**Kick-off: payload release for drones**

Survey and rescue crews who fly our multirotors want to carry a load below the aircraft and drop it by radio. We need a payload release that bolts under the airframe, holds a ring or loop, and lets go on command. We plan 1,500 a year.

**Load.** It holds 15 kg in flight. It must also release that load while it hangs, from a metal ring or a bare cord loop up to 7 mm thick. The load should be free within half a second of the command. Expect about 20 drops a day, minutes apart.

**Safety.** Loss of power must not drop the load. Our receivers fall back to neutral when the signal is lost, so neutral must mean "held".

**Aircraft interfaces**
- Mounting: a flat face above the unit, with M3 clearance holes. Four are in a row at 18.2 mm pitch, and two more sit 5.8 mm beside the last two of the row.
- Supply: 6 V, up to 3 A.
- Signal: the usual servo pulse, 1 to 2 ms, with neutral at 1.5 ms. The release command is 2 ms.
- Plug: three-way, 2.54 mm pitch.

**Size and mass.** No more than 90 mm long, 50 mm from the mounting face down and 55 mm across, moving parts included and loose lead excluded. No more than 100 g complete.

**Environment.** Fields and dusty landing sites. Nobody will grease it.

**Cost.** Parts below $35 a unit, and no more than $5,000 for tooling. Processes and suppliers are open.

---

## What 15 kg and a neutral failsafe demand

15 kg is 147 N. There are two load cases: holding for a whole flight, and drawing the catch from under the load in a moment. Holding must cost no motor torque, because power may fail.

Neutral is "held" and 2 ms is "open", so only 0.5 ms of signal is left for the stroke. A common servo turns about 45° for that. The whole release has to fit in 45°.

## Keeping the load off the motor

| Choice | Option | Result |
|---|---|---|
| Catch | Swinging hook on the servo | A load line only 5 mm off the pivot gives 147 × 0.005 = 0.74 N m all flight; a standard servo gives about 0.36 N m continuously. Rejected |
| | **Pin across a jaw** | The load pulls across the pin, not along it. Chosen |
| Drive | Small screw actuator | At about 15 mm/s, the 15 mm needed takes 1 s. Rejected |
| | Rack and pinion | 15.3 mm in 45° needs a 39 mm pinion, with teeth open to dust. Rejected |
| | **Crank and link** | Two plain pivots, same stroke. Chosen |
| Crank radius | 20 mm | The pin clears the jaw by only 0.7 mm at 45°. Kept as a second hole |
| | **24 mm** | Clears by 3.7 mm. Chosen |

## Where the pin runs

On the shaft's centre line, the crank would stand 24 mm off the pin at mid-stroke. Even a 30 mm link would then lean 53° and press the pin sideways harder than it pulls it. I put the pin 15.1 mm to the side, alongside the servo. A 14.4 mm link now leans 38° at most, and the unit stays short.

Shut, the link is almost square to the crank. Turning 45° draws the pin 19 mm. Its tip leaves the gap after about 34°.

The jaw gap is 8.6 mm for a 7 mm ring. The guide block is 15.2 mm long. The shut pin passes through the far finger and projects at least 2.2 mm.

## Sizing the servo

With a dry coating I assume a friction of 0.1, both under a metal ring and in the guide.

- Ring and guide, with the ring at mid-gap: (0.1 + 0.1) × 147 = 29 N. The leaning link's side push raises this to 32 N.
- A standard-size metal-gear servo stalls at 1.08 N m on 6 V. At the least favourable angle the pin gets 39 N.
- A 9 g micro servo, at about 0.18 N m, would give under 8 N.

At mid-gap the margin is modest; with a thin ring hard against the finger there is almost none. Both cases use near-stall torque. The motor stands that heat for a fraction of a second with minutes between drops. Stall current is 2.5 A.

A bare cord has a friction nearer 0.3. The same sum then gives about 9 kg.

## One bracket from flange to finger

Guide block and finger must share one axis, so the bracket is one piece and a single bore runs through both. The servo's ears screw to the back of a 2.7 mm plate, and its top passes through a 41.1 × 20.3 mm window. The airframe flange is also 2.7 mm thick, with tapped M3 holes to the given pattern and four slots between them.

The pin's axis lies 7.2 mm above the plate's back, midway between the two rows of airframe screws, so both rows share the pull.

- **Jaw bridge,** 2.9 × 11.4 mm at its thinnest. With the whole load on the finger: 147 × 6.8 / 16 mm³ = 63 MPa.
- **Plate beside the triangular opening.** The load is 5.85 mm off the plate's mid-plane. About 9 mm of width is left: 147 × 5.85 / 10.9 mm³ = 79 MPa. The outer strut, 1.8 mm wide, adds at most 147 / (1.8 × 2.7) = 30 MPa.

Aluminium 6061-T6 yields near 275 MPa. A steel bracket would weigh about 46 g instead of 16 g and break the mass limit.

## The pin and its fork

The pin is 3.92 mm in a 4 mm bore. As its tip leaves the finger, a thin ring beside the finger overhangs by up to 8.6 mm: 147 × 8.6 / 5.9 mm³ = 214 MPa. If it jams at 45° with the servo stalled, the link's 38 N side push acts 21.6 mm behind the block: 38 × 21.6 / 5.9 = 139 MPa. Cold-drawn free-cutting steel takes both.

The fork needs the diameter too. Beside the slot, a 2 mm hole for the link's screw leaves 0.87 mm of steel on each side; a 3 mm pin would leave 0.37 mm.

## Pivots that stay free when tight

At the pin, a shoulder screw seats on the fork's far cheek, so it cannot pinch the 1.2 mm slot. At the crank, a spacer has a 1.2 mm sleeve inside the 1 mm link. The M3 screw clamps the sleeve and the link still turns.

The horn's slit hub grips the 25-tooth spline with two M2 screws, one on each side of the shaft. Without the clamp, spline play would show at the pin.

## Making 1,500 a year

The tooling limit decides against a die-cast bracket, whose die alone would exceed it. It also decides for a bought servo.

| Piece | Material | Process | What it asks of the shape |
|---|---|---|---|
| Bracket | 6061-T6 | Milled in three set-ups, then bored | Rounded inner corners; one straight bore |
| Horn | 6061-T6, red anodised | Milled, spline broached, slit | Countersunk spline mouth |
| Link | Brass C260, nickel-plated | Laser cut, eyes drilled in one jig | Flat, one thickness |
| Spacer | 6061-T6 | Turned | Round, stepped |
| Pin | Steel 11SMnPb30, nickel-PTFE plated | Turned, tail milled, ground | One diameter, no head |

Bought: the servo with its lead and three-way plug, screws, washers and the warning label.

## Wiring and signal

The servo's flat three-core lead leaves through its own grommet and plugs into the receiver. 1.5 ms is also set as the transmitter's lower end point, so the transmitter cannot drive the pin past shut. There, the fork's screw head stands 1 mm short of the guide block.

## Assembly and service

1. Screw the link into the pin's fork.
2. Lower the bracket over the servo; fit four washers and ear screws. At the lead's end they go in from the side, past the grommet. Wipe the guide block's underside clean and stick the warning label on it.
3. Slide the pin into the block and lay the spacer in the link.
4. With the servo held at 1.5 ms and the pin shut, fit the horn, then the pivot, centre and clamp screws. All machine screws, from step 1 on, get thread lock.
5. Take out the remaining part of a tooth with the servo's own neutral setting (the servo in the model has none, and needs the transmitter's trim); cycle it empty, then loaded.

To change the pin, take off the horn; pin and link then slide out backwards.

## Check against the brief

The model that follows still has the 1.08 N m servo. It must change as said below, and no unit may go to a crew before it has.

- **Hold 15 kg:** met on paper, at up to about 110 MPa in the plate and, with the pin held at both ends, 147 × 8.6 / 4 / 5.9 = 54 MPa in the pin. That is steady flight: the plate's yield allows 275 / 110 = 2.5 g, and the buyer must say what gusts and pull-ups reach. A pull test must confirm it, and should watch the finger's lip under the bore, about 1 mm thick at the gap.
- **Release 15 kg, metal ring:** to be tested. A ring at mid-gap takes 32 N of 39 N, but a thin one hard against the finger takes about 39 N as the tip leaves it. Both rest on the 0.1 friction. At a worn 0.15 the servo frees about 12 kg.
- **Release 15 kg, bare cord:** missed, about 9 kg. Ring and cord both call for a stronger servo of the same size and spline, above 1.08 × 15 / 9 = 1.8 N m at stall on 6 V. How far above, to free the load in 0.5 s on 3 A with a worn coating, has to be worked out, along with the pin's stress in a jam and the $35.
- **Free in 0.5 s:** to be tested. The 45° turn takes 0.11 s empty; near stall I estimate 0.4 s to free a metal ring at mid-gap. With 15 kg on a bare cord the present servo stalls, so there it is missed until the stronger one is fitted.
- **Power loss:** no brake. The load has no pull along the pin, and gear friction holds it. To be tested under vibration.
- **Signal loss:** to be tested. Neutral holds the load, but a fallback pulse without the trim can be up to 7° off and stall the servo against the guide block. Stalled, it takes 6 × 2.5 = 15 W and overheats, so the new servo must let its neutral be set inside it, in place of the trim.
- **7 mm ring:** met, 8.6 mm gap.
- **Airframe holes, signal and plug:** met, with the lower end point set at 1.5 ms.
- **Supply:** open until the stronger servo is chosen; the present one takes 2.5 A at stall.
- **Size:** met, about 76 × 43 × 47 mm of the 90 × 50 × 55 mm allowed, with the pin shut and the horn's sweep included.
- **Mass:** met only if the stronger servo weighs no more than 70 g; with the present 55 g one the unit weighs 85 g.
- **No grease in dust, 20 drops a day:** to be tested, with the coating's wear measured over a year's 7,300 drops. The guide would lock at a friction of 0.32.
- **Cost:** not costed. The bought servo and flat link serve it; the milled bracket saves tooling but not part price. All parts must be quoted at 1,500 a year against $35, and the spline broach and jigs against $5,000.

Two further weak spots: the servo is sealed only at its grommet, so rain can enter (the stronger one must be sealed at case and shaft too), and nothing senses whether the pin has shut. A load hung on a half-shut pin can fall on the crew, so a 13 × 10 mm label under the guide block, beside the gap, tells them to hang it only when the tip stands out beyond the finger.

design.py (build123d, millimetres) builds the pieces and their assembly, and ends with product, the parts list, where each made piece names the folder of its shop programs. Its other words: bodies: what moves as one, the first standing still; joins: how the copies of a body hold; joints: a tree, each at 0 in the pose drawn; loops: pins that close a linkage; cables: drawn only; order: each copy with the way it comes from, and how far; show: about six seconds of the product at work; stands: false if it is held, hung or bolted down; mounted: what a wall, door or bench holds; part_of: the larger machine; carries: the load of its use; yearly: how many are made in a year; spec: the ratings, loads, sizes and flows of such a product; drives: what moves each axis; tools: tool points with their payload.

FILE: design.py
"""Single-hook servo payload release: a standard-size servo, a horn and a link slide a pin across a jaw."""
from math import atan2, cos, degrees, pi, radians, sin, sqrt

from build123d import *


# The output shaft is the z axis, the pin slides along x, and the flange faces -y.

# ---- The bought servo; heights are from the heads of its case screws
CASE_L, CASE_W, CASE_H, CASE_R = 40.7, 19.7, 42.9, 1.5
CASE_X = 10                                  # middle of the case, from the output shaft
CASE_Z, SHOULDER_Z = 1, 35.3
CASE_END = CASE_X - CASE_L / 2
SEAM_Z, DECK_Z, SEAM_W = 6.3, 27, 0.2        # where bottom cover, middle case and top cover meet
EDGE_R, BLEND_R, BOTTOM_BEVEL_W, BOTTOM_BEVEL_H = 0.5, 0.3, 1.8, 0.4
CORNER_X, CORNER_Y = 36.6, 15.4              # pitch of the four case screws
CASE_HOLE_Z = 33                             # they reach into the top cover
HEAD_RECESS, HEAD_RECESS_R, GATE_MARK_D, GATE_MARK_DEPTH = 0.8, 2, 2, 0.2
EAR_Z, EAR_T, EAR_SPAN, EAR_W, EAR_R, EAR_HOLE, EAR_SLOT = 28, 2.5, 54, 18.6, 1, 4.2, 2.6
MOUNT_X, MOUNT_Y = 48, 10                    # hole pattern of a standard-size servo
HUMP_R, HUMP_Z, REAR_HUMP_X, REAR_HUMP_R, REAR_HUMP_Z = 9.2, 38, 20, 7.3, 36.8
PAD_X0, PAD_X1, PAD_Z, BUMP_X, BUMP_R, BUMP_Z = 11.6, 24, 38.5, 11, 2, 38.3
PAD_X = (PAD_X0 + PAD_X1) / 2
RINGS = ((13, 39.2), (10.6, 39.9))           # diameter and top of the two rings round the shaft
LABEL_L, LABEL_W, LABEL_T, LABEL_PLAY = 10, 15.4, 0.2, 0.2
COLLAR_W, COLLAR_H, COLLAR_T = 7.6, 5, 0.9   # the lead's grommet
SLEEVE_W, SLEEVE_H, SLEEVE_L, SLEEVE_TAPER = 6.6, 4.2, 3.5, 10
SHAFT_D, SHAFT_Z, SHAFT_PLAY, SHAFT_THREAD_L = 6, 29.6, 0.05, 6
SPLINE_TEETH, SPLINE_D, SPLINE_ROOT, SPLINE_LAND, SPLINE_L = 25, 5.9, 5.3, 0.14, 3.7      # the standard 25T servo spline
SPLINE_TOP = CASE_Z + CASE_H

LEAD_IN, FINE_LEAD_IN = 0.3, 0.1

# ---- Bracket; heights are from the back of its plate
BRACKET_Z = EAR_Z + EAR_T
PLATE_T, PLATE_Y, JAW_H = 2.7, 13, 11.4
FLANGE_Y, FLANGE_T, FLANGE_X0, FLANGE_L, STEP_X, FLANGE_H, STEP_H = -15.4, 2.7, -17.4, 66, 21, 9, 15
FLANGE_IN, FLANGE_X1 = FLANGE_Y + FLANGE_T, FLANGE_X0 + FLANGE_L
HOLE_X0, HOLE_PITCH, ROW_H, ROW_PITCH, SLOT_L, SLOT_W = -12.1, 18.2, 4.3, 5.8, 10.5, 2.7
FLANGE_HOLES = [(HOLE_X0 + i * HOLE_PITCH, ROW_H + row * ROW_PITCH) for row in (0, 1) for i in range(2 * row, 4)]
FLANGE_SLOTS = [(HOLE_X0 + (i + 0.5) * HOLE_PITCH, ROW_H + row * ROW_PITCH) for row in (0, 1) for i in range(2 * row, 3)]
WINDOW_L, WINDOW_W, WINDOW_R = 41.1, 20.3, 1.6                       # takes a standard-size servo
NOSE_HOLE_X, NOSE_HOLE_D = -15.5, 4
BLOCK_X0, BLOCK_X1, BLOCK_Y0, MOUTH_Y = 26, 41.2, 11.3, 19.2
GAP, ROOT_Y, JAW_Y, FINGER_R = 8.6, 1.9, -1, 17.3
FINGER_X = BLOCK_X1 + GAP
PIN_Y, PIN_H, PIN_BORE = 15.1, 7.2, 4
EDGE_BREAK, FLANGE_BREAK, HOLE_BREAK = 0.25, 0.6, 0.15
WARNING_L, WARNING_W = 13, 10                # the label on the flat underside of the guide block
# Outlines: x, y and the corner's radius; a fourth number is the radius of the side that follows.
PLATE = [(FLANGE_X0, FLANGE_Y, 0), (56.8, FLANGE_Y, 4.7), (49.2, -2.3, 3.2, FINGER_R), (51.9, 19.3, 0.5), (FINGER_X, 18.2, 0.6),
         (FINGER_X, ROOT_Y, 4.2), (BLOCK_X1, ROOT_Y, 4.2), (BLOCK_X1, MOUTH_Y, 0.8), (BLOCK_X0, MOUTH_Y, 0.6), (BLOCK_X0, PLATE_Y, 2.2),
         (-12.9, PLATE_Y, 6), (-19.9, 0, 5), (-15.3, -8.3, 3.2), (FLANGE_X0, -11.5, 1.5)]
JAW = [(BLOCK_X0, BLOCK_Y0, 0.6), (37, BLOCK_Y0, 4.5), (39.6, JAW_Y, 7), (60, JAW_Y, 0), (60, 25, 0), (BLOCK_X0, 25, 0)]
OPENING = [(34.7, FLANGE_IN + 0.1, 2.8), (52.1, FLANGE_IN + 0.1, 2.8), (46, 1.3, 3.2)]

# ---- Horn; heights are from its underside
HORN_Z, HORN_H, HORN_ANGLE = SPLINE_TOP - SPLINE_L, 6.2, 64
HUB_D, ARM_W, ARM_T, ARM_L, NECK_R = 14, 7, 3.7, 27.2, 8
INNER_R, CRANK_R, ARM_BOSS_D, ARM_WAIST_R = 20, 24, 5.2, 1.1
RECESS_D, RECESS_DEPTH, SCREW_HOLE, HORN_BREAK = 7.6, 1.3, 3.2, 0.15
SPLINE_PLAY, SPLINE_MOUTH = 0.05, 6.4        # the mouth is countersunk to beyond the teeth
SLIT_W, SLIT_END, RELIEF_X, RELIEF_D, BEVEL = 0.6, 10.4, 8.9, 2.5, 1.1
CLAMP_X, CLAMP_H, CLAMP_SEAT, CLAMP_BORE, CLAMP_HOLE = 5, 2.5, 3.4, 3.8, 2.2

# ---- Link, spacer and pin
LINK_L, LINK_T, LINK_W, BIG_EYE_D, SMALL_EYE_D, LINK_FILLET = 14.4, 1, 2.8, 6.4, 4.6, 1
BIG_EYE_HOLE, SMALL_EYE_HOLE, PIVOT_PLAY = 4.2, 2.1, 0.06            # the link turns on a sleeve of the spacer
PIN_D, PIN_L, PIN_TAIL, PIN_CHAMFER = PIN_BORE - 0.08, 35, 1.9, 0.3
FORK_W, FORK_L, PIN_FLAT = 1.2, 6, 0.15
WRIST_BORE, WRIST_PLAY, WRIST_SHOULDER_L = 2, 0.02, 2.5              # the small eye turns on the plain shoulder of its screw
PIN_Z = BRACKET_Z + PIN_H
SPACER_D, SPACER_BORE = 5.6, 3.1
SPACER_H = HORN_Z - PIN_Z - FORK_W / 2
CRANK_PIN = (CRANK_R * cos(radians(HORN_ANGLE)), CRANK_R * sin(radians(HORN_ANGLE)))
WRIST_X = CRANK_PIN[0] + sqrt(LINK_L ** 2 - (CRANK_PIN[1] - PIN_Y) ** 2)
LINK_ANGLE = degrees(atan2(PIN_Y - CRANK_PIN[1], WRIST_X - CRANK_PIN[0]))
SWING, STROKE, OPEN = 60, 23.5, 45           # the widest travel of horn and pin; the horn's turn at a release

# ---- Screws: thread, length, head diameter, head height
M1_6, M2, M3 = 1.6, 2, 3
PITCH = {M1_6: 0.35, M2: 0.4, M3: 0.5}
LONG_M3, PIVOT_M3, SHORT_M3 = (M3, 8, 5, 2), (M3, 8, 5, 1.2), (M3, 6, 5, 1.8)
WRIST_M1_6, CLAMP_M2, CASE_M2 = (M1_6, 4, 3.2, 1.3), (M2, 9, 3.5, 1.3), (M2, 30, 3.5, CASE_Z + HEAD_RECESS)
WASHER_D, WASHER_BORE, WASHER_T = 7, 3.2, 0.5

# ---- Lead and socket (three ways at 2.54, the usual servo plug)
WIRE_D, WIRE_PLAY, WAY_PITCH = 1.3, 0.1, 2.54
SOCKET_L, SOCKET_W, SOCKET_T, CAVITY, CONTACT = 13.8, 7.7, 2.6, 1.8, 1.7
SOCKET_BEVEL, SOCKET_SEAM_X, SOCKET_SEAM_W = 0.4, 4.9, 0.3
LATCH_X, LATCH_L, LANCE_L, LANCE_SLIT = 8.7, 1.6, 3.2, 0.25
SOCKET_AT, SOCKET_TILT = (-4.3, -12.9, 14.7), 4.5

LOW = (Align.CENTER, Align.CENTER, Align.MIN)
CORNERS = [(CASE_X + i * CORNER_X / 2, j * CORNER_Y / 2) for i in (-1, 1) for j in (-1, 1)]
MOUNTS = [(CASE_X + i * MOUNT_X / 2, j * MOUNT_Y / 2) for i in (-1, 1) for j in (-1, 1)]


# ---------------------------------------------------------------- sketches

def level(z):
    return Plane.XY.offset(z)


def outline(corners):
    """A closed outline through corners (x, y, radius[, radius of the next side])."""
    with BuildSketch() as sketch:
        with BuildLine():
            for here, there in zip(corners, corners[1:] + corners[:1]):
                if len(here) == 4:
                    RadiusArc(here[:2], there[:2], -here[3])
                else:
                    Line(here[:2], there[:2])
        make_face()
        for x, y, radius, *_ in corners:
            if radius:
                fillet(sketch.vertices().sort_by_distance((x, y, 0))[0], radius)
    return sketch.sketch


def polar(radius, turn):
    return radius * cos(turn), radius * sin(turn)


def serration(play):
    """The corners of the 25T spline, which has straight vee flanks."""
    pitch, land, top, root = 2 * pi / SPLINE_TEETH, SPLINE_LAND / SPLINE_D, (SPLINE_D + play) / 2, (SPLINE_ROOT + play) / 2
    tooth = [(root, land - pitch / 2), (top, -land), (top, land), (root, pitch / 2 - land)]
    return [polar(r, k * pitch + turn) for k in range(SPLINE_TEETH) for r, turn in tooth]


def case_outline(z, inset=0.0):
    with BuildSketch(level(z)) as sketch:
        with Locations((CASE_X, 0)):
            RectangleRounded(CASE_L - 2 * inset, CASE_W - 2 * inset, CASE_R - inset)
    return sketch.sketch


def jaw_outline():
    with BuildSketch() as sketch:
        add(outline(PLATE))
        add(outline(JAW), mode=Mode.INTERSECT)
    return sketch.sketch


def horn_outline():
    with BuildSketch() as sketch:
        Circle(HUB_D / 2)
        with Locations((ARM_L / 2, 0)):
            SlotOverall(ARM_L, ARM_W)
        fillet(sketch.vertices().filter_by_position(Axis.X, 0, HUB_D / 2), NECK_R)
    return sketch.sketch


def arm_boss_outline():
    with BuildSketch() as sketch:
        with Locations((INNER_R, 0), (CRANK_R, 0)):
            Circle(ARM_BOSS_D / 2)
        fillet(sketch.vertices().filter_by_position(Axis.X, INNER_R, CRANK_R), ARM_WAIST_R)
    return sketch.sketch


def link_outline():
    with BuildSketch() as sketch:
        Circle(BIG_EYE_D / 2)
        Rectangle(LINK_L, LINK_W, align=(Align.MIN, Align.CENTER))
        with Locations((LINK_L, 0)):
            Circle(SMALL_EYE_D / 2)
        fillet(sketch.vertices().filter_by(lambda v: abs(v.Y) > LINK_W / 4), LINK_FILLET)
    return sketch.sketch


def rims(part, diameter, *heights):
    """The round edges of that diameter at those heights."""
    return [e for e in part.edges().filter_by(GeomType.CIRCLE)
            if abs(2 * e.radius - diameter) < 1e-4 and any(abs(e.arc_center.Z - z) < 1e-4 for z in heights)]


# ---------------------------------------------------------------- the release

def make_bracket():
    """Plate, flange, guide block and finger, milled from one block."""
    with BuildPart() as bracket:
        extrude(outline(PLATE), PLATE_T)
        extrude(jaw_outline(), JAW_H)
        with Locations((FLANGE_X1, FLANGE_Y, 0)):
            Box(FLANGE_L, FLANGE_T, FLANGE_H, align=(Align.MAX, Align.MIN, Align.MIN))
            Box(FLANGE_X1 - STEP_X, FLANGE_T, STEP_H, align=(Align.MAX, Align.MIN, Align.MIN))
        extrude(outline(OPENING), PLATE_T, mode=Mode.SUBTRACT)
        with BuildSketch():
            with Locations((CASE_X, 0)):
                RectangleRounded(WINDOW_L, WINDOW_W, WINDOW_R)
            with Locations((NOSE_HOLE_X, 0)):
                Circle(NOSE_HOLE_D / 2)
        extrude(amount=PLATE_T, mode=Mode.SUBTRACT)
        flats = bracket.faces().filter_by(Plane.XY).sort_by(Axis.Z)
        chamfer(flats[0].edges() + flats[-2].edges(), EDGE_BREAK)
        chamfer(bracket.edges().group_by(Axis.Z)[-1], FLANGE_BREAK)
        with BuildSketch():
            with Locations(*MOUNTS):
                Circle(M3 / 2)
        extrude(amount=PLATE_T, mode=Mode.SUBTRACT)
        # Airframe face: six M3 holes and four slots.
        with BuildSketch(Plane.XZ.offset(-FLANGE_Y)):
            with Locations(*FLANGE_HOLES):
                Circle(M3 / 2)
            with Locations(*FLANGE_SLOTS):
                SlotOverall(SLOT_L, SLOT_W)
        extrude(amount=-FLANGE_T, mode=Mode.SUBTRACT)
        airframe = bracket.faces().sort_by(Axis.Y)[0]
        chamfer([edge for wire in airframe.inner_wires() for edge in wire.edges()], HOLE_BREAK)
        # One bore through block and finger, with a lead-in where the pin is entered.
        with Locations(Plane((BLOCK_X0, PIN_Y, PIN_H), z_dir=(-1, 0, 0))):
            CounterSinkHole(PIN_BORE / 2, PIN_BORE / 2 + LEAD_IN, PIN_L, 90)
    return bracket.part


def make_horn():
    """A slit hub for the 25T spline, drawn shut by a screw on each side of the shaft."""
    with BuildPart() as horn:
        with BuildSketch(level(HORN_H)):
            add(horn_outline())
        extrude(amount=-ARM_T)
        chamfer(horn.edges().group_by(Axis.Z)[-1], HORN_BREAK)
        Cylinder(HUB_D / 2, HORN_H - ARM_T, align=LOW)
        extrude(arm_boss_outline(), HORN_H - ARM_T)
        with BuildSketch(Plane.YZ):
            with Locations((-HUB_D / 2, 0), (HUB_D / 2, 0)):
                RegularPolygon(BEVEL, 4)
        extrude(amount=HUB_D / 2, both=True, mode=Mode.SUBTRACT)
        with BuildSketch():
            Polygon(*serration(SPLINE_PLAY), align=None)
        extrude(amount=SPLINE_L, mode=Mode.SUBTRACT)
        Cone(SPLINE_MOUTH / 2, 0, SPLINE_MOUTH / 2, align=LOW, mode=Mode.SUBTRACT)
        with Locations((0, 0, HORN_H)):
            CounterBoreHole(SCREW_HOLE / 2, RECESS_D / 2, RECESS_DEPTH)
            with Locations((INNER_R, 0), (CRANK_R, 0)):
                CounterSinkHole(M3 / 2, M3 / 2 + FINE_LEAD_IN, counter_sink_angle=90)
            with Locations((RELIEF_X, 0)):
                Hole(RELIEF_D / 2)
        for side in (-1, 1):
            seat = Plane((side * CLAMP_X, -side * CLAMP_SEAT, CLAMP_H), z_dir=(0, -side, 0))
            for diameter, depth in ((CLAMP_BORE, HUB_D / 2), (CLAMP_HOLE, -CLAMP_SEAT), (M2, -HUB_D)):
                with BuildSketch(seat):
                    Circle(diameter / 2)
                extrude(amount=depth, mode=Mode.SUBTRACT)
        with Locations((SLIT_END, 0, 0)):
            Box(SLIT_END + HUB_D, SLIT_W, HORN_H, align=(Align.MAX, Align.CENTER, Align.MIN), mode=Mode.SUBTRACT)
    return horn.part


def make_link():
    with BuildPart() as link:
        extrude(link_outline(), LINK_T)
        Hole(BIG_EYE_HOLE / 2)
        with Locations((LINK_L, 0)):
            Hole(SMALL_EYE_HOLE / 2)
    return link.part


def make_spacer():
    """The screw clamps the sleeve, which is longer than the link is thick, so the link stays free."""
    with BuildPart() as spacer:
        Cylinder((BIG_EYE_HOLE - PIVOT_PLAY) / 2, FORK_W, align=LOW)
        with Locations((0, 0, FORK_W)):
            Cylinder(SPACER_D / 2, SPACER_H, align=LOW)
        chamfer(rims(spacer, SPACER_D, FORK_W + SPACER_H) + rims(spacer, BIG_EYE_HOLE - PIVOT_PLAY, 0), FINE_LEAD_IN)
        Hole(SPACER_BORE / 2)
    return spacer.part


def make_pin():
    """Along x, with the wrist screw at the origin."""
    with BuildPart() as pin:
        with BuildSketch(Plane.YZ.offset(-PIN_TAIL)):
            Circle(PIN_D / 2)
        extrude(amount=PIN_L)
        chamfer(pin.edges().filter_by(GeomType.CIRCLE), PIN_CHAMFER)
        with Locations((-PIN_TAIL, 0, 0)):
            Box(2 * FORK_L, 2 * PIN_D, FORK_W, mode=Mode.SUBTRACT)
        with Locations((0, 0, PIN_D / 2 - PIN_FLAT)):
            Box(2 * PIN_TAIL, PIN_D, PIN_D, align=LOW, mode=Mode.SUBTRACT)
        # The screw's shoulder passes the near cheek and seats on the far one, so the fork is not pinched
        Cylinder(WRIST_BORE / 2, PIN_D, align=LOW, mode=Mode.SUBTRACT)
        Hole(M1_6 / 2)
    return pin.part


# ---------------------------------------------------------------- the bought servo

def make_servo_case():
    """Its three shells with the ears and the lead's grommet, from the outside."""
    with BuildPart() as case:
        with Locations((CASE_X, 0, CASE_Z)):
            Box(CASE_L, CASE_W, SHOULDER_Z - CASE_Z, align=LOW)
        bottom = case.faces().sort_by(Axis.Z)[0]
        chamfer(bottom.edges(), BOTTOM_BEVEL_W, BOTTOM_BEVEL_H, reference=bottom)
        extrude(case_outline(CASE_Z), SHOULDER_Z - CASE_Z, mode=Mode.INTERSECT)
        fillet(case.edges().group_by(Axis.Z)[-1], EDGE_R)
        for z in (SEAM_Z, DECK_Z):
            extrude(case_outline(z) - case_outline(z, SEAM_W), SEAM_W / 2, both=True, mode=Mode.SUBTRACT)
        # Bottom: seats of the case screws and the mark of the gate
        with BuildSketch(level(CASE_Z)):
            with Locations((CASE_X, 0)), GridLocations(CORNER_X + 2 * HEAD_RECESS_R, CORNER_Y + 2 * HEAD_RECESS_R, 2, 2):
                RectangleRounded(4 * HEAD_RECESS_R, 4 * HEAD_RECESS_R, HEAD_RECESS_R)
        extrude(amount=HEAD_RECESS, mode=Mode.SUBTRACT)
        with Locations((0, 0, CASE_Z + HEAD_RECESS)), Locations(*CORNERS):
            Cylinder(M2 / 2, CASE_HOLE_Z - CASE_Z - HEAD_RECESS, align=LOW, mode=Mode.SUBTRACT)
        with Locations((CASE_X, 0, CASE_Z)):
            Cylinder(GATE_MARK_D / 2, GATE_MARK_DEPTH, align=LOW, mode=Mode.SUBTRACT)
        # Ears
        with BuildSketch(level(EAR_Z)):
            with Locations((CASE_X, 0)):
                RectangleRounded(EAR_SPAN, EAR_W, EAR_R)
                Rectangle(CASE_L - 2 * SEAM_W, EAR_W, mode=Mode.SUBTRACT)
                with GridLocations(EAR_SPAN, MOUNT_Y, 2, 2):
                    Rectangle(EAR_SPAN - MOUNT_X, EAR_SLOT, mode=Mode.SUBTRACT)
            with Locations(*MOUNTS):
                Circle(EAR_HOLE / 2, mode=Mode.SUBTRACT)
        extrude(amount=EAR_T)
        # Top: the humps over the gears, the label's frame and the rings round the shaft
        with Locations((REAR_HUMP_X, 0, SHOULDER_Z)):
            Cylinder(REAR_HUMP_R, REAR_HUMP_Z - SHOULDER_Z, align=LOW)
        fillet(rims(case, 2 * REAR_HUMP_R, REAR_HUMP_Z), BLEND_R)
        with BuildSketch(level(SHOULDER_Z)):
            Circle(HUMP_R)
            Rectangle(PAD_X, 2 * HUMP_R, align=(Align.MIN, Align.CENTER))
        extrude(amount=HUMP_Z - SHOULDER_Z)
        fillet(case.edges().group_by(Axis.Z)[-1], BLEND_R)
        with Locations((BUMP_X, 0, HUMP_Z)):
            Cylinder(BUMP_R, BUMP_Z - HUMP_Z, align=LOW)
        fillet(rims(case, 2 * BUMP_R, BUMP_Z), BLEND_R / 2)
        with Locations((PAD_X, 0, SHOULDER_Z)):
            Box(PAD_X1 - PAD_X0, 2 * HUMP_R, PAD_Z - SHOULDER_Z, align=LOW)
        fillet(case.edges().group_by(Axis.Z)[-1], BLEND_R / 2)
        with Locations((PAD_X, 0, PAD_Z - LABEL_T)):
            Box(LABEL_L + 2 * LABEL_PLAY, LABEL_W + 2 * LABEL_PLAY, LABEL_T, align=LOW, mode=Mode.SUBTRACT)
        for diameter, top in RINGS:
            with Locations((0, 0, HUMP_Z)):
                Cylinder(diameter / 2, top - HUMP_Z, align=LOW)
            fillet(rims(case, diameter, top), BLEND_R)
        with Locations((0, 0, SHAFT_Z - SHAFT_PLAY)):
            Cylinder((SHAFT_D + SHAFT_PLAY) / 2, CASE_H, align=LOW, mode=Mode.SUBTRACT)
        # Grommet, with the way of the flat lead
        end_wall = Plane((CASE_END, 0, SEAM_Z), x_dir=(0, 1, 0), z_dir=(-1, 0, 0))
        with BuildSketch(end_wall.offset(-SEAM_W)):
            RectangleRounded(COLLAR_W, COLLAR_H, EDGE_R)
        extrude(amount=SEAM_W + COLLAR_T)
        with BuildSketch(end_wall.offset(COLLAR_T)):
            Rectangle(SLEEVE_W, SLEEVE_H)
        extrude(amount=SLEEVE_L, taper=SLEEVE_TAPER)
        with BuildSketch(end_wall):
            SlotCenterToCenter(2 * WIRE_D, WIRE_D + WIRE_PLAY)
        extrude(amount=COLLAR_T + SLEEVE_L, mode=Mode.SUBTRACT)
    return case.part


def make_servo_output():
    """The shaft with its 25T spline, chamfered at the tip and tapped M3."""
    with BuildPart() as shaft:
        with BuildSketch(level(SPLINE_TOP)):
            Polygon(*serration(0), align=None)
        extrude(amount=-SPLINE_L - LEAD_IN)
        with BuildSketch(Plane.XZ):
            with Locations((SPLINE_D / 2 + LEAD_IN, SPLINE_TOP)):
                RegularPolygon(2 * LEAD_IN + FINE_LEAD_IN, 4)
        revolve(axis=Axis.Z, mode=Mode.SUBTRACT)
        with Locations((0, 0, SHAFT_Z)):
            Cylinder(SHAFT_D / 2, HORN_Z - LEAD_IN - SHAFT_Z, align=LOW)
        with Locations((0, 0, SPLINE_TOP)):
            Hole(M3 / 2, SHAFT_THREAD_L)
    return shaft.part


def make_label():
    with BuildPart() as label:
        with BuildSketch():
            RectangleRounded(LABEL_L, LABEL_W, BLEND_R)
        extrude(amount=LABEL_T)
    return label.part


# ---------------------------------------------------------------- bought parts

def screw(size, socket=False):
    """A pan head with a cross recess, or a button head with a hexagon socket."""
    d, length, head, height = size
    with BuildPart() as part:
        Cylinder(head / 2, height, align=LOW)
        fillet(rims(part, head, height), (0.75 if socket else 0.55) * height)
        with Locations((0, 0, -length)):
            Cylinder(d / 2, length, align=LOW)
        chamfer(rims(part, d, -length), 0.12 * d)
        with BuildSketch(level(height)):
            if socket:
                RegularPolygon(0.375 * d, 6)
            else:
                Rectangle(0.6 * head, 0.15 * head)
                Rectangle(0.15 * head, 0.6 * head)
                RegularPolygon(0.22 * head, 4)
        extrude(amount=-0.6 * height, mode=Mode.SUBTRACT)
    return part.part


def make_ear_screw():
    return screw(LONG_M3)


def make_pivot_screw():
    return screw(PIVOT_M3)


def make_horn_screw():
    return screw(SHORT_M3)


def make_wrist_screw():
    with BuildPart() as part:
        add(screw(WRIST_M1_6))
        with Locations((0, 0, -WRIST_SHOULDER_L)):
            Cylinder((WRIST_BORE - WRIST_PLAY) / 2, WRIST_SHOULDER_L, align=LOW)
    return part.part


def make_clamp_screw():
    return screw(CLAMP_M2, socket=True)


def make_case_screw():
    return screw(CASE_M2)


def make_washer():
    with BuildPart() as washer:
        Cylinder(WASHER_D / 2, WASHER_T, align=LOW)
        Hole(WASHER_BORE / 2)
    return washer.part


def make_warning_label():
    """Stuck under the guide block, where it faces whoever hangs the load."""
    with BuildPart() as label:
        with BuildSketch():
            RectangleRounded(WARNING_L, WARNING_W, BLEND_R)
        extrude(amount=LABEL_T)
    return label.part


def make_socket():
    """Along x from where the wires enter; the latch windows and their lances face +y."""
    along = (Align.MIN, Align.CENTER, Align.CENTER)
    with BuildPart() as housing:
        Box(SOCKET_L, SOCKET_T, SOCKET_W, align=along)
        chamfer(housing.edges().filter_by(Axis.X).group_by(Axis.Y)[0], SOCKET_BEVEL)
        with Locations(*[(0, 0, k * WAY_PITCH) for k in (-1, 0, 1)]):
            Box(SOCKET_L - 1, CAVITY, CAVITY, align=along, mode=Mode.SUBTRACT)
            Box(SOCKET_L, 1, 1, align=along, mode=Mode.SUBTRACT)
            with Locations((LATCH_X, SOCKET_T / 2, 0)):
                Box(LATCH_L, 1, CAVITY, mode=Mode.SUBTRACT)
            with Locations(*[(LATCH_X - LATCH_L / 2 - LANCE_L, SOCKET_T / 2, side * (CAVITY - LANCE_SLIT) / 2) for side in (-1, 1)]):
                Box(LANCE_L, 1, LANCE_SLIT, align=along, mode=Mode.SUBTRACT)
        with BuildSketch():
            with Locations((SOCKET_SEAM_X, -SOCKET_T / 2)):
                RegularPolygon(SOCKET_SEAM_W / 2, 4)
        extrude(amount=SOCKET_W / 2, both=True, mode=Mode.SUBTRACT)
    return housing.part


def make_contact():
    """A crimp contact for a 0.64 square pin, with the barb that latches in the housing."""
    with BuildPart() as contact:
        with Locations((2, 0, 0)):
            Box(SOCKET_L - 3, CONTACT, CONTACT, align=(Align.MIN, Align.CENTER, Align.CENTER))
            Box(SOCKET_L - 3, CONTACT - 0.4, CONTACT - 0.4, align=(Align.MIN, Align.CENTER, Align.CENTER), mode=Mode.SUBTRACT)
        with Locations((LATCH_X, CONTACT / 2, 0)):
            Box(LATCH_L - 0.1, 0.3, 1.2, align=(Align.CENTER, Align.MIN, Align.CENTER))
    return contact.part


# ---------------------------------------------------------------- assembly

def at(x, y, z, turn=0):
    return Location((x, y, z), (0, 0, turn))


def facing_down(x, y, z):
    return Location((x, y, z), (180, 0, 0))


ON_HORN = at(0, 0, HORN_Z, HORN_ANGLE)
ON_SOCKET = Location(SOCKET_AT, (0, SOCKET_TILT, 0))

if __name__ == "__main__":
    washer, ear_screw, case_screw, clamp_screw, contact = make_washer(), make_ear_screw(), make_case_screw(), make_clamp_screw(), make_contact()
    assembly = Compound(children=[
        at(0, 0, BRACKET_Z) * make_bracket(),  # Bracket-1
        ON_HORN * make_horn(),  # Horn-1
        at(*CRANK_PIN, PIN_Z - LINK_T / 2, LINK_ANGLE) * make_link(),  # Link-1
        at(*CRANK_PIN, PIN_Z - FORK_W / 2) * make_spacer(),  # Spacer-1
        at(WRIST_X, PIN_Y, PIN_Z) * make_pin(),  # Pin-1
        at(WRIST_X, PIN_Y, PIN_Z - FORK_W / 2 + WRIST_SHOULDER_L, 30) * make_wrist_screw(),  # Wrist screw-1
        facing_down(*CRANK_PIN, PIN_Z - FORK_W / 2) * make_pivot_screw(),  # Pivot screw-1
        at(0, 0, HORN_Z + HORN_H - RECESS_DEPTH) * make_horn_screw(),  # Horn screw-1
        *[ON_HORN * Location((side * CLAMP_X, -side * CLAMP_SEAT, CLAMP_H), (side * 90, 0, 0)) * clamp_screw for side in (-1, 1)],  # Clamp screw
        *[at(x, y, EAR_Z - WASHER_T) * washer for x, y in MOUNTS],  # Washer
        *[facing_down(x, y, EAR_Z - WASHER_T) * ear_screw for x, y in MOUNTS],  # Ear screw
        Location() * make_servo_case(),  # Servo case-1
        at(0, 0, 0, HORN_ANGLE) * make_servo_output(),  # Servo output-1
        at(PAD_X, 0, PAD_Z - LABEL_T) * make_label(),  # Label-1
        Location(((BLOCK_X0 + BLOCK_X1) / 2, MOUTH_Y, BRACKET_Z + JAW_H / 2), (-90, 0, 0)) * make_warning_label(),  # Warning label-1
        *[facing_down(x, y, CASE_Z + HEAD_RECESS) * case_screw for x, y in CORNERS],  # Case screw
        ON_SOCKET * make_socket(),  # Socket-1
        *[ON_SOCKET * at(0, 0, k * WAY_PITCH) * contact for k in (1, 0, -1)],  # Contact
    ])


# ---------------------------------------------------------------- product

# The lead's middle wire, from the grommet twice round the case as it is packed: x, y, z, and the ribbon's roll (0 flat, 90 on edge).
LEAD = [(-16.7, -3.4, 6.5, 80), (-14.5, -8, 5.1, 90), (-10.3, -10.8, 3.4, 90), (-4, -10.9, 3.1, 90), (8, -10.7, 4.7, 90), (20, -10.7, 6.2, 90),
        (28.6, -10.8, 7.6, 90), (32.2, -8.4, 8.2, 90), (33, -3, 8.7, 90), (33, 3, 9.2, 90), (32.2, 8.4, 9.8, 90), (28.6, 10.8, 10.6, 90), (20, 10.7, 12.4, 90),
        (5, 10.7, 12.8, 90), (-8.6, 10.8, 10.8, 90), (-12.1, 8.4, 10.2, 90), (-12.6, 3, 10.9, 90), (-12.6, -3, 10.9, 90), (-12.1, -8.4, 9.5, 90), (-8.6, -10.8, 8.5, 90),
        (-2, -10.8, 8.1, 90), (10, -10.7, 9.2, 90), (20, -10.7, 10.4, 90), (28.6, -10.8, 11.8, 90), (32.6, -8.4, 12.5, 90), (34, -3, 13, 90), (34, 3, 13.4, 90),
        (32.6, 8.4, 14, 90), (28.6, 10.8, 14.9, 90), (20, 10.7, 17.2, 90), (5, 10.7, 18.4, 90), (-8.2, 10.8, 16, 90), (-12, 8.4, 15, 90), (-13.3, 3, 15, 90),
        (-13.8, -4, 15.4, 90), (-13.2, -9.6, 15.7, 90), (-9.4, -12.6, 15.2, 90)]


def xyz(vector):
    return [round(v, 3) for v in vector]


def lead_wire(k, finish):
    """One core, from the servo to its contact; k is 1 for the top one, -1 for the bottom one."""
    mouth = CASE_END - COLLAR_T - SLEEVE_L
    rows = [(Vector(x, -k * WIRE_D, SEAM_Z), Vector(-1, 0, 0)) for x in (CASE_END, mouth)]
    middle = [Vector(mouth, 0, SEAM_Z)] + [Vector(row[:3]) for row in LEAD] + [Vector(SOCKET_AT)]
    for before, here, after, row in zip(middle, middle[1:], middle[2:], LEAD):
        way = ((here - before).normalized() / (here - before).length + (after - here).normalized() / (after - here).length).normalized()
        roll = radians(row[3])
        flat = Vector(0, 0, 1).cross(way).normalized()
        rows.append((here + (flat * cos(roll) + way.cross(flat) * sin(roll)) * k * WIRE_D, way))
    along = Vector(1, 0, 0).rotate(Axis.Y, SOCKET_TILT)
    rows += [((ON_SOCKET * at(x, 0, k * WAY_PITCH)).position, along) for x in (0, 2)]
    return {"d": WIRE_D, "finish": finish, "through": [["frame", xyz(p), xyz(way)] for p, way in rows]}


def made(folder, material, finish):
    return {"folder": folder, "material": material, "finish": finish}


def bought_screw(name, size, plain=0):
    d, length, *_ = size
    return {"bought": f"{name} M{d}x{length - plain:g}", "material": "steel", "finish": "nickel",
            "threads": [{"male": True, "d": d, "pitch": PITCH[d], "from": [0, 0, -plain], "to": [0, 0, -length]}]}


def tapped(d, start, end):
    return {"male": False, "d": d, "pitch": PITCH[d], "from": list(start), "to": list(end)}


def copies(name, count):
    return [f"{name}-{n + 1}" for n in range(count)]


def hinge(name, on, x, y, z, **more):
    return {"name": name, "type": "hinge", "on": on, "moves": name, "at": [x, y, z], "axis": [0, 0, 1], **more}


def put(*names, way=None, travel=20):
    return {"put": list(names), **({"from": way, "travel": travel} if way else {})}


UP, DOWN = [0, 0, 1], [0, 0, -1]
PAST_GROMMET = [[0, 0, -10], [-15, 0, 0]]
ACROSS_SLIT = xyz(Vector(0, 1, 0).rotate(Axis.Z, HORN_ANGLE))
ALUMINIUM, LINK_BRASS, PIN_STEEL = "aluminium 6061-T6", "brass C260", "free-cutting steel 11SMnPb30"
# The servo is bought whole, with its label, case screws and lead: 55 g.
SERVO = "hobby servo MG996R, metal gears, 25T spline, 4.8 to 7.2 V, 1.08 N m and 2.5 A at stall on 6 V"

product = {
    "name": "Servo payload release",
    "yearly": 1500,
    "pieces": {
        "Bracket": {**made("bracket", ALUMINIUM, "aluminium"),
                    "threads": [tapped(M3, (x, y, 0), (x, y, PLATE_T)) for x, y in MOUNTS] + [tapped(M3, (x, FLANGE_Y, z), (x, FLANGE_IN, z)) for x, z in FLANGE_HOLES]},
        "Horn": made("horn", ALUMINIUM, "#d42a30 anodised aluminium"),
        "Link": made("link", LINK_BRASS, "nickel"),
        "Spacer": made("spacer", ALUMINIUM, "aluminium"),
        # The pin's nickel holds PTFE through its whole depth, so it slides dry
        "Pin": {**made("pin", PIN_STEEL, "nickel"), "threads": [tapped(M1_6, (0, 0, -FORK_W / 2), (0, 0, -PIN_D / 2))]},
        "Servo case": {"bought": SERVO, "material": "plastic", "finish": "black plastic", "grams": 49.3,
                       "threads": [tapped(M2, (x, y, DECK_Z), (x, y, CASE_HOLE_Z)) for x, y in CORNERS]},
        "Servo output": {"bought": SERVO, "material": "brass", "finish": "brass", "grams": 2.5,
                         "threads": [tapped(M3, (0, 0, SPLINE_TOP), (0, 0, SPLINE_TOP - SHAFT_THREAD_L))]},
        "Label": {"bought": SERVO, "material": "PET", "finish": "#a040a0 plastic", "grams": 0.04},
        "Case screw": {**bought_screw("thread-forming pan head screw", CASE_M2), "grams": 0.67},
        "Ear screw": bought_screw("small pan head screw", LONG_M3),
        "Pivot screw": bought_screw("low pan head screw", PIVOT_M3),
        "Horn screw": bought_screw("small pan head screw", SHORT_M3),
        "Wrist screw": bought_screw(f"pan head shoulder screw, shoulder {WRIST_BORE} x {WRIST_SHOULDER_L}, thread", WRIST_M1_6, WRIST_SHOULDER_L),
        "Clamp screw": bought_screw("button head socket screw", CLAMP_M2),
        "Washer": {"bought": "ISO7089 M3", "finish": "nickel"},
        "Warning label": {"bought": f"self-adhesive label {WARNING_L} x {WARNING_W}, printed HANG LOAD ONLY WITH PIN TIP OUT PAST FINGER",
                          "material": "PET", "finish": "#f0c020 plastic", "grams": 0.04},
        "Socket": {"bought": "servo plug housing, 3 ways at 2.54 mm", "material": "plastic", "finish": "black plastic", "grams": 0.25},
        "Contact": {"bought": "crimp socket contact for 2.54 mm housings, 3 A", "material": "brass", "finish": "tin", "grams": 0.08},
    },
    "bodies": {
        "frame": ["Bracket-1"],
        "horn": ["Horn-1", "Servo output-1", "Horn screw-1", *copies("Clamp screw", 2), "Spacer-1", "Pivot screw-1"],
        "link": ["Link-1"],
        "pin": ["Pin-1", "Wrist screw-1"],
    },
    "joins": [["Horn-1", "Servo output-1", "clamp"], ["Warning label-1", "Bracket-1", "glue"], *[[contact, "Socket-1", "snap"] for contact in copies("Contact", 3)]],
    "joints": [
        # The range is the transmitter's widest end points. Closed, the wrist screw is 1 mm (2.2 degrees, four dead bands of the servo)
        # short of the guide block; wide open, the pin is still half way into the block.
        hinge("horn", "frame", 0, 0, HORN_Z, range=[0, SWING]),
        hinge("link", "horn", *CRANK_PIN, PIN_Z),
        {"name": "pin", "type": "slide", "on": "frame", "moves": "pin", "at": [WRIST_X, PIN_Y, PIN_Z], "axis": [1, 0, 0], "range": [-STROKE, 0]},
    ],
    "loops": [{"between": ["link", "pin"], "at": [WRIST_X, PIN_Y, PIN_Z], "axis": UP}],
    # At 6 V: 1.08 N m at stall, a third of that for good, and 60 degrees in 0.14 s.
    "drives": [{"joint": "horn", "by": ["Servo case-1", "Servo output-1"], "rated": 0.36, "peak": 1.08, "speed": 425, "brake": False}],
    "tools": [{"on": "Pin-1", "at": [BLOCK_X1 + GAP / 2, PIN_Y, PIN_Z], "payload_kg": 15}],
    # Supply: 4.8 to 7.2 V from the aircraft's regulator, 0.9 A running and 2.5 A at stall, by the red and brown cores.
    # The aircraft's regulator limits a short circuit. Motor, position sensor and their driver are inside the servo.
    # Command: a pulse every 20 ms on the orange core. 1.5 ms, a receiver's neutral and failsafe, is closed, and is set as the
    # transmitter's lower end point; 2 ms is open. There is no brake and no stop button.
    "cables": [lead_wire(1, "#6b3030 plastic"), lead_wire(0, "#f03020 plastic"), lead_wire(-1, "#ff9a18 plastic")],
    # The horn goes on with the pin closed and the servo held at 1.5 ms; the transmitter's trim takes up what is left of a tooth.
    "order": [
        {"group": "bolt", "steps": [put("Pin-1"), put("Link-1", way=[-1, 0, 0]), put("Wrist screw-1", way=UP)]},
        {"group": "plug", "steps": [put("Socket-1"), put(*copies("Contact", 3), way=xyz(Vector(-1, 0, 0).rotate(Axis.Y, SOCKET_TILT)))]},
        # The servo comes from its supplier as this group.
        {"group": "servo", "steps": [put("Servo case-1", "Servo output-1", "Label-1"), put(*copies("Case screw", 4), way=DOWN, travel=35)]},
        put("@servo"),
        put("Bracket-1", way=UP),
        # At the lead's end, washers and screws come in from the side, above the grommet; the driver passes beside it.
        {"put": ["Washer-1", "Washer-2"], "path": PAST_GROMMET},
        {"put": ["Ear screw-1", "Ear screw-2"], "path": PAST_GROMMET},
        put("Washer-3", "Washer-4", way=DOWN, travel=30),
        put("Ear screw-3", "Ear screw-4", way=DOWN, travel=40),
        put("Warning label-1", way=[0, 1, 0]),
        put("@bolt", way=[-1, 0, 0], travel=40),
        put("Spacer-1", way=UP),
        put("Horn-1", way=UP),
        put("Pivot screw-1", way=DOWN),
        put("Horn screw-1", way=UP),
        put("Clamp screw-1", way=ACROSS_SLIT),
        put("Clamp screw-2", way=[-v for v in ACROSS_SLIT]),
        put("@plug", way=[0, -1, 0]),
    ],
    "show": [{"move": {"horn": SWING}, "seconds": 1.5}, {"move": {"horn": 0}, "seconds": 1.5}, {"move": {"horn": 0}, "seconds": 0.8},
             {"move": {"horn": OPEN}, "seconds": 0.7}, {"move": {"horn": OPEN}, "seconds": 0.5}, {"move": {"horn": 0}, "seconds": 1}],
    # In flight the flange is on top, so the load pulls along +y. The coated pin has a friction of 0.1, and its guide would lock at 0.32.
    # Drawing it from under a metal ring with 15 kg takes 32 N of the servo's 39; from a bare cord (0.3) it frees 9 kg.
    "carries": [{"on": ["Pin-1"], "newtons": 147, "way": [0, 1, 0]}],
    "stands": False, "mounted": ["Bracket-1"], "part_of": "drone",
    "spec": {"grams": 85, "volts": 6, "watts": 15,
             "loads": [{"joint": "horn", "newton_metres": 1.08}],
             "work": [{"drive": "horn", "by": "motor", "out": "pin", "travel": 18, "newtons": 38, "rated": 1080}]},
}
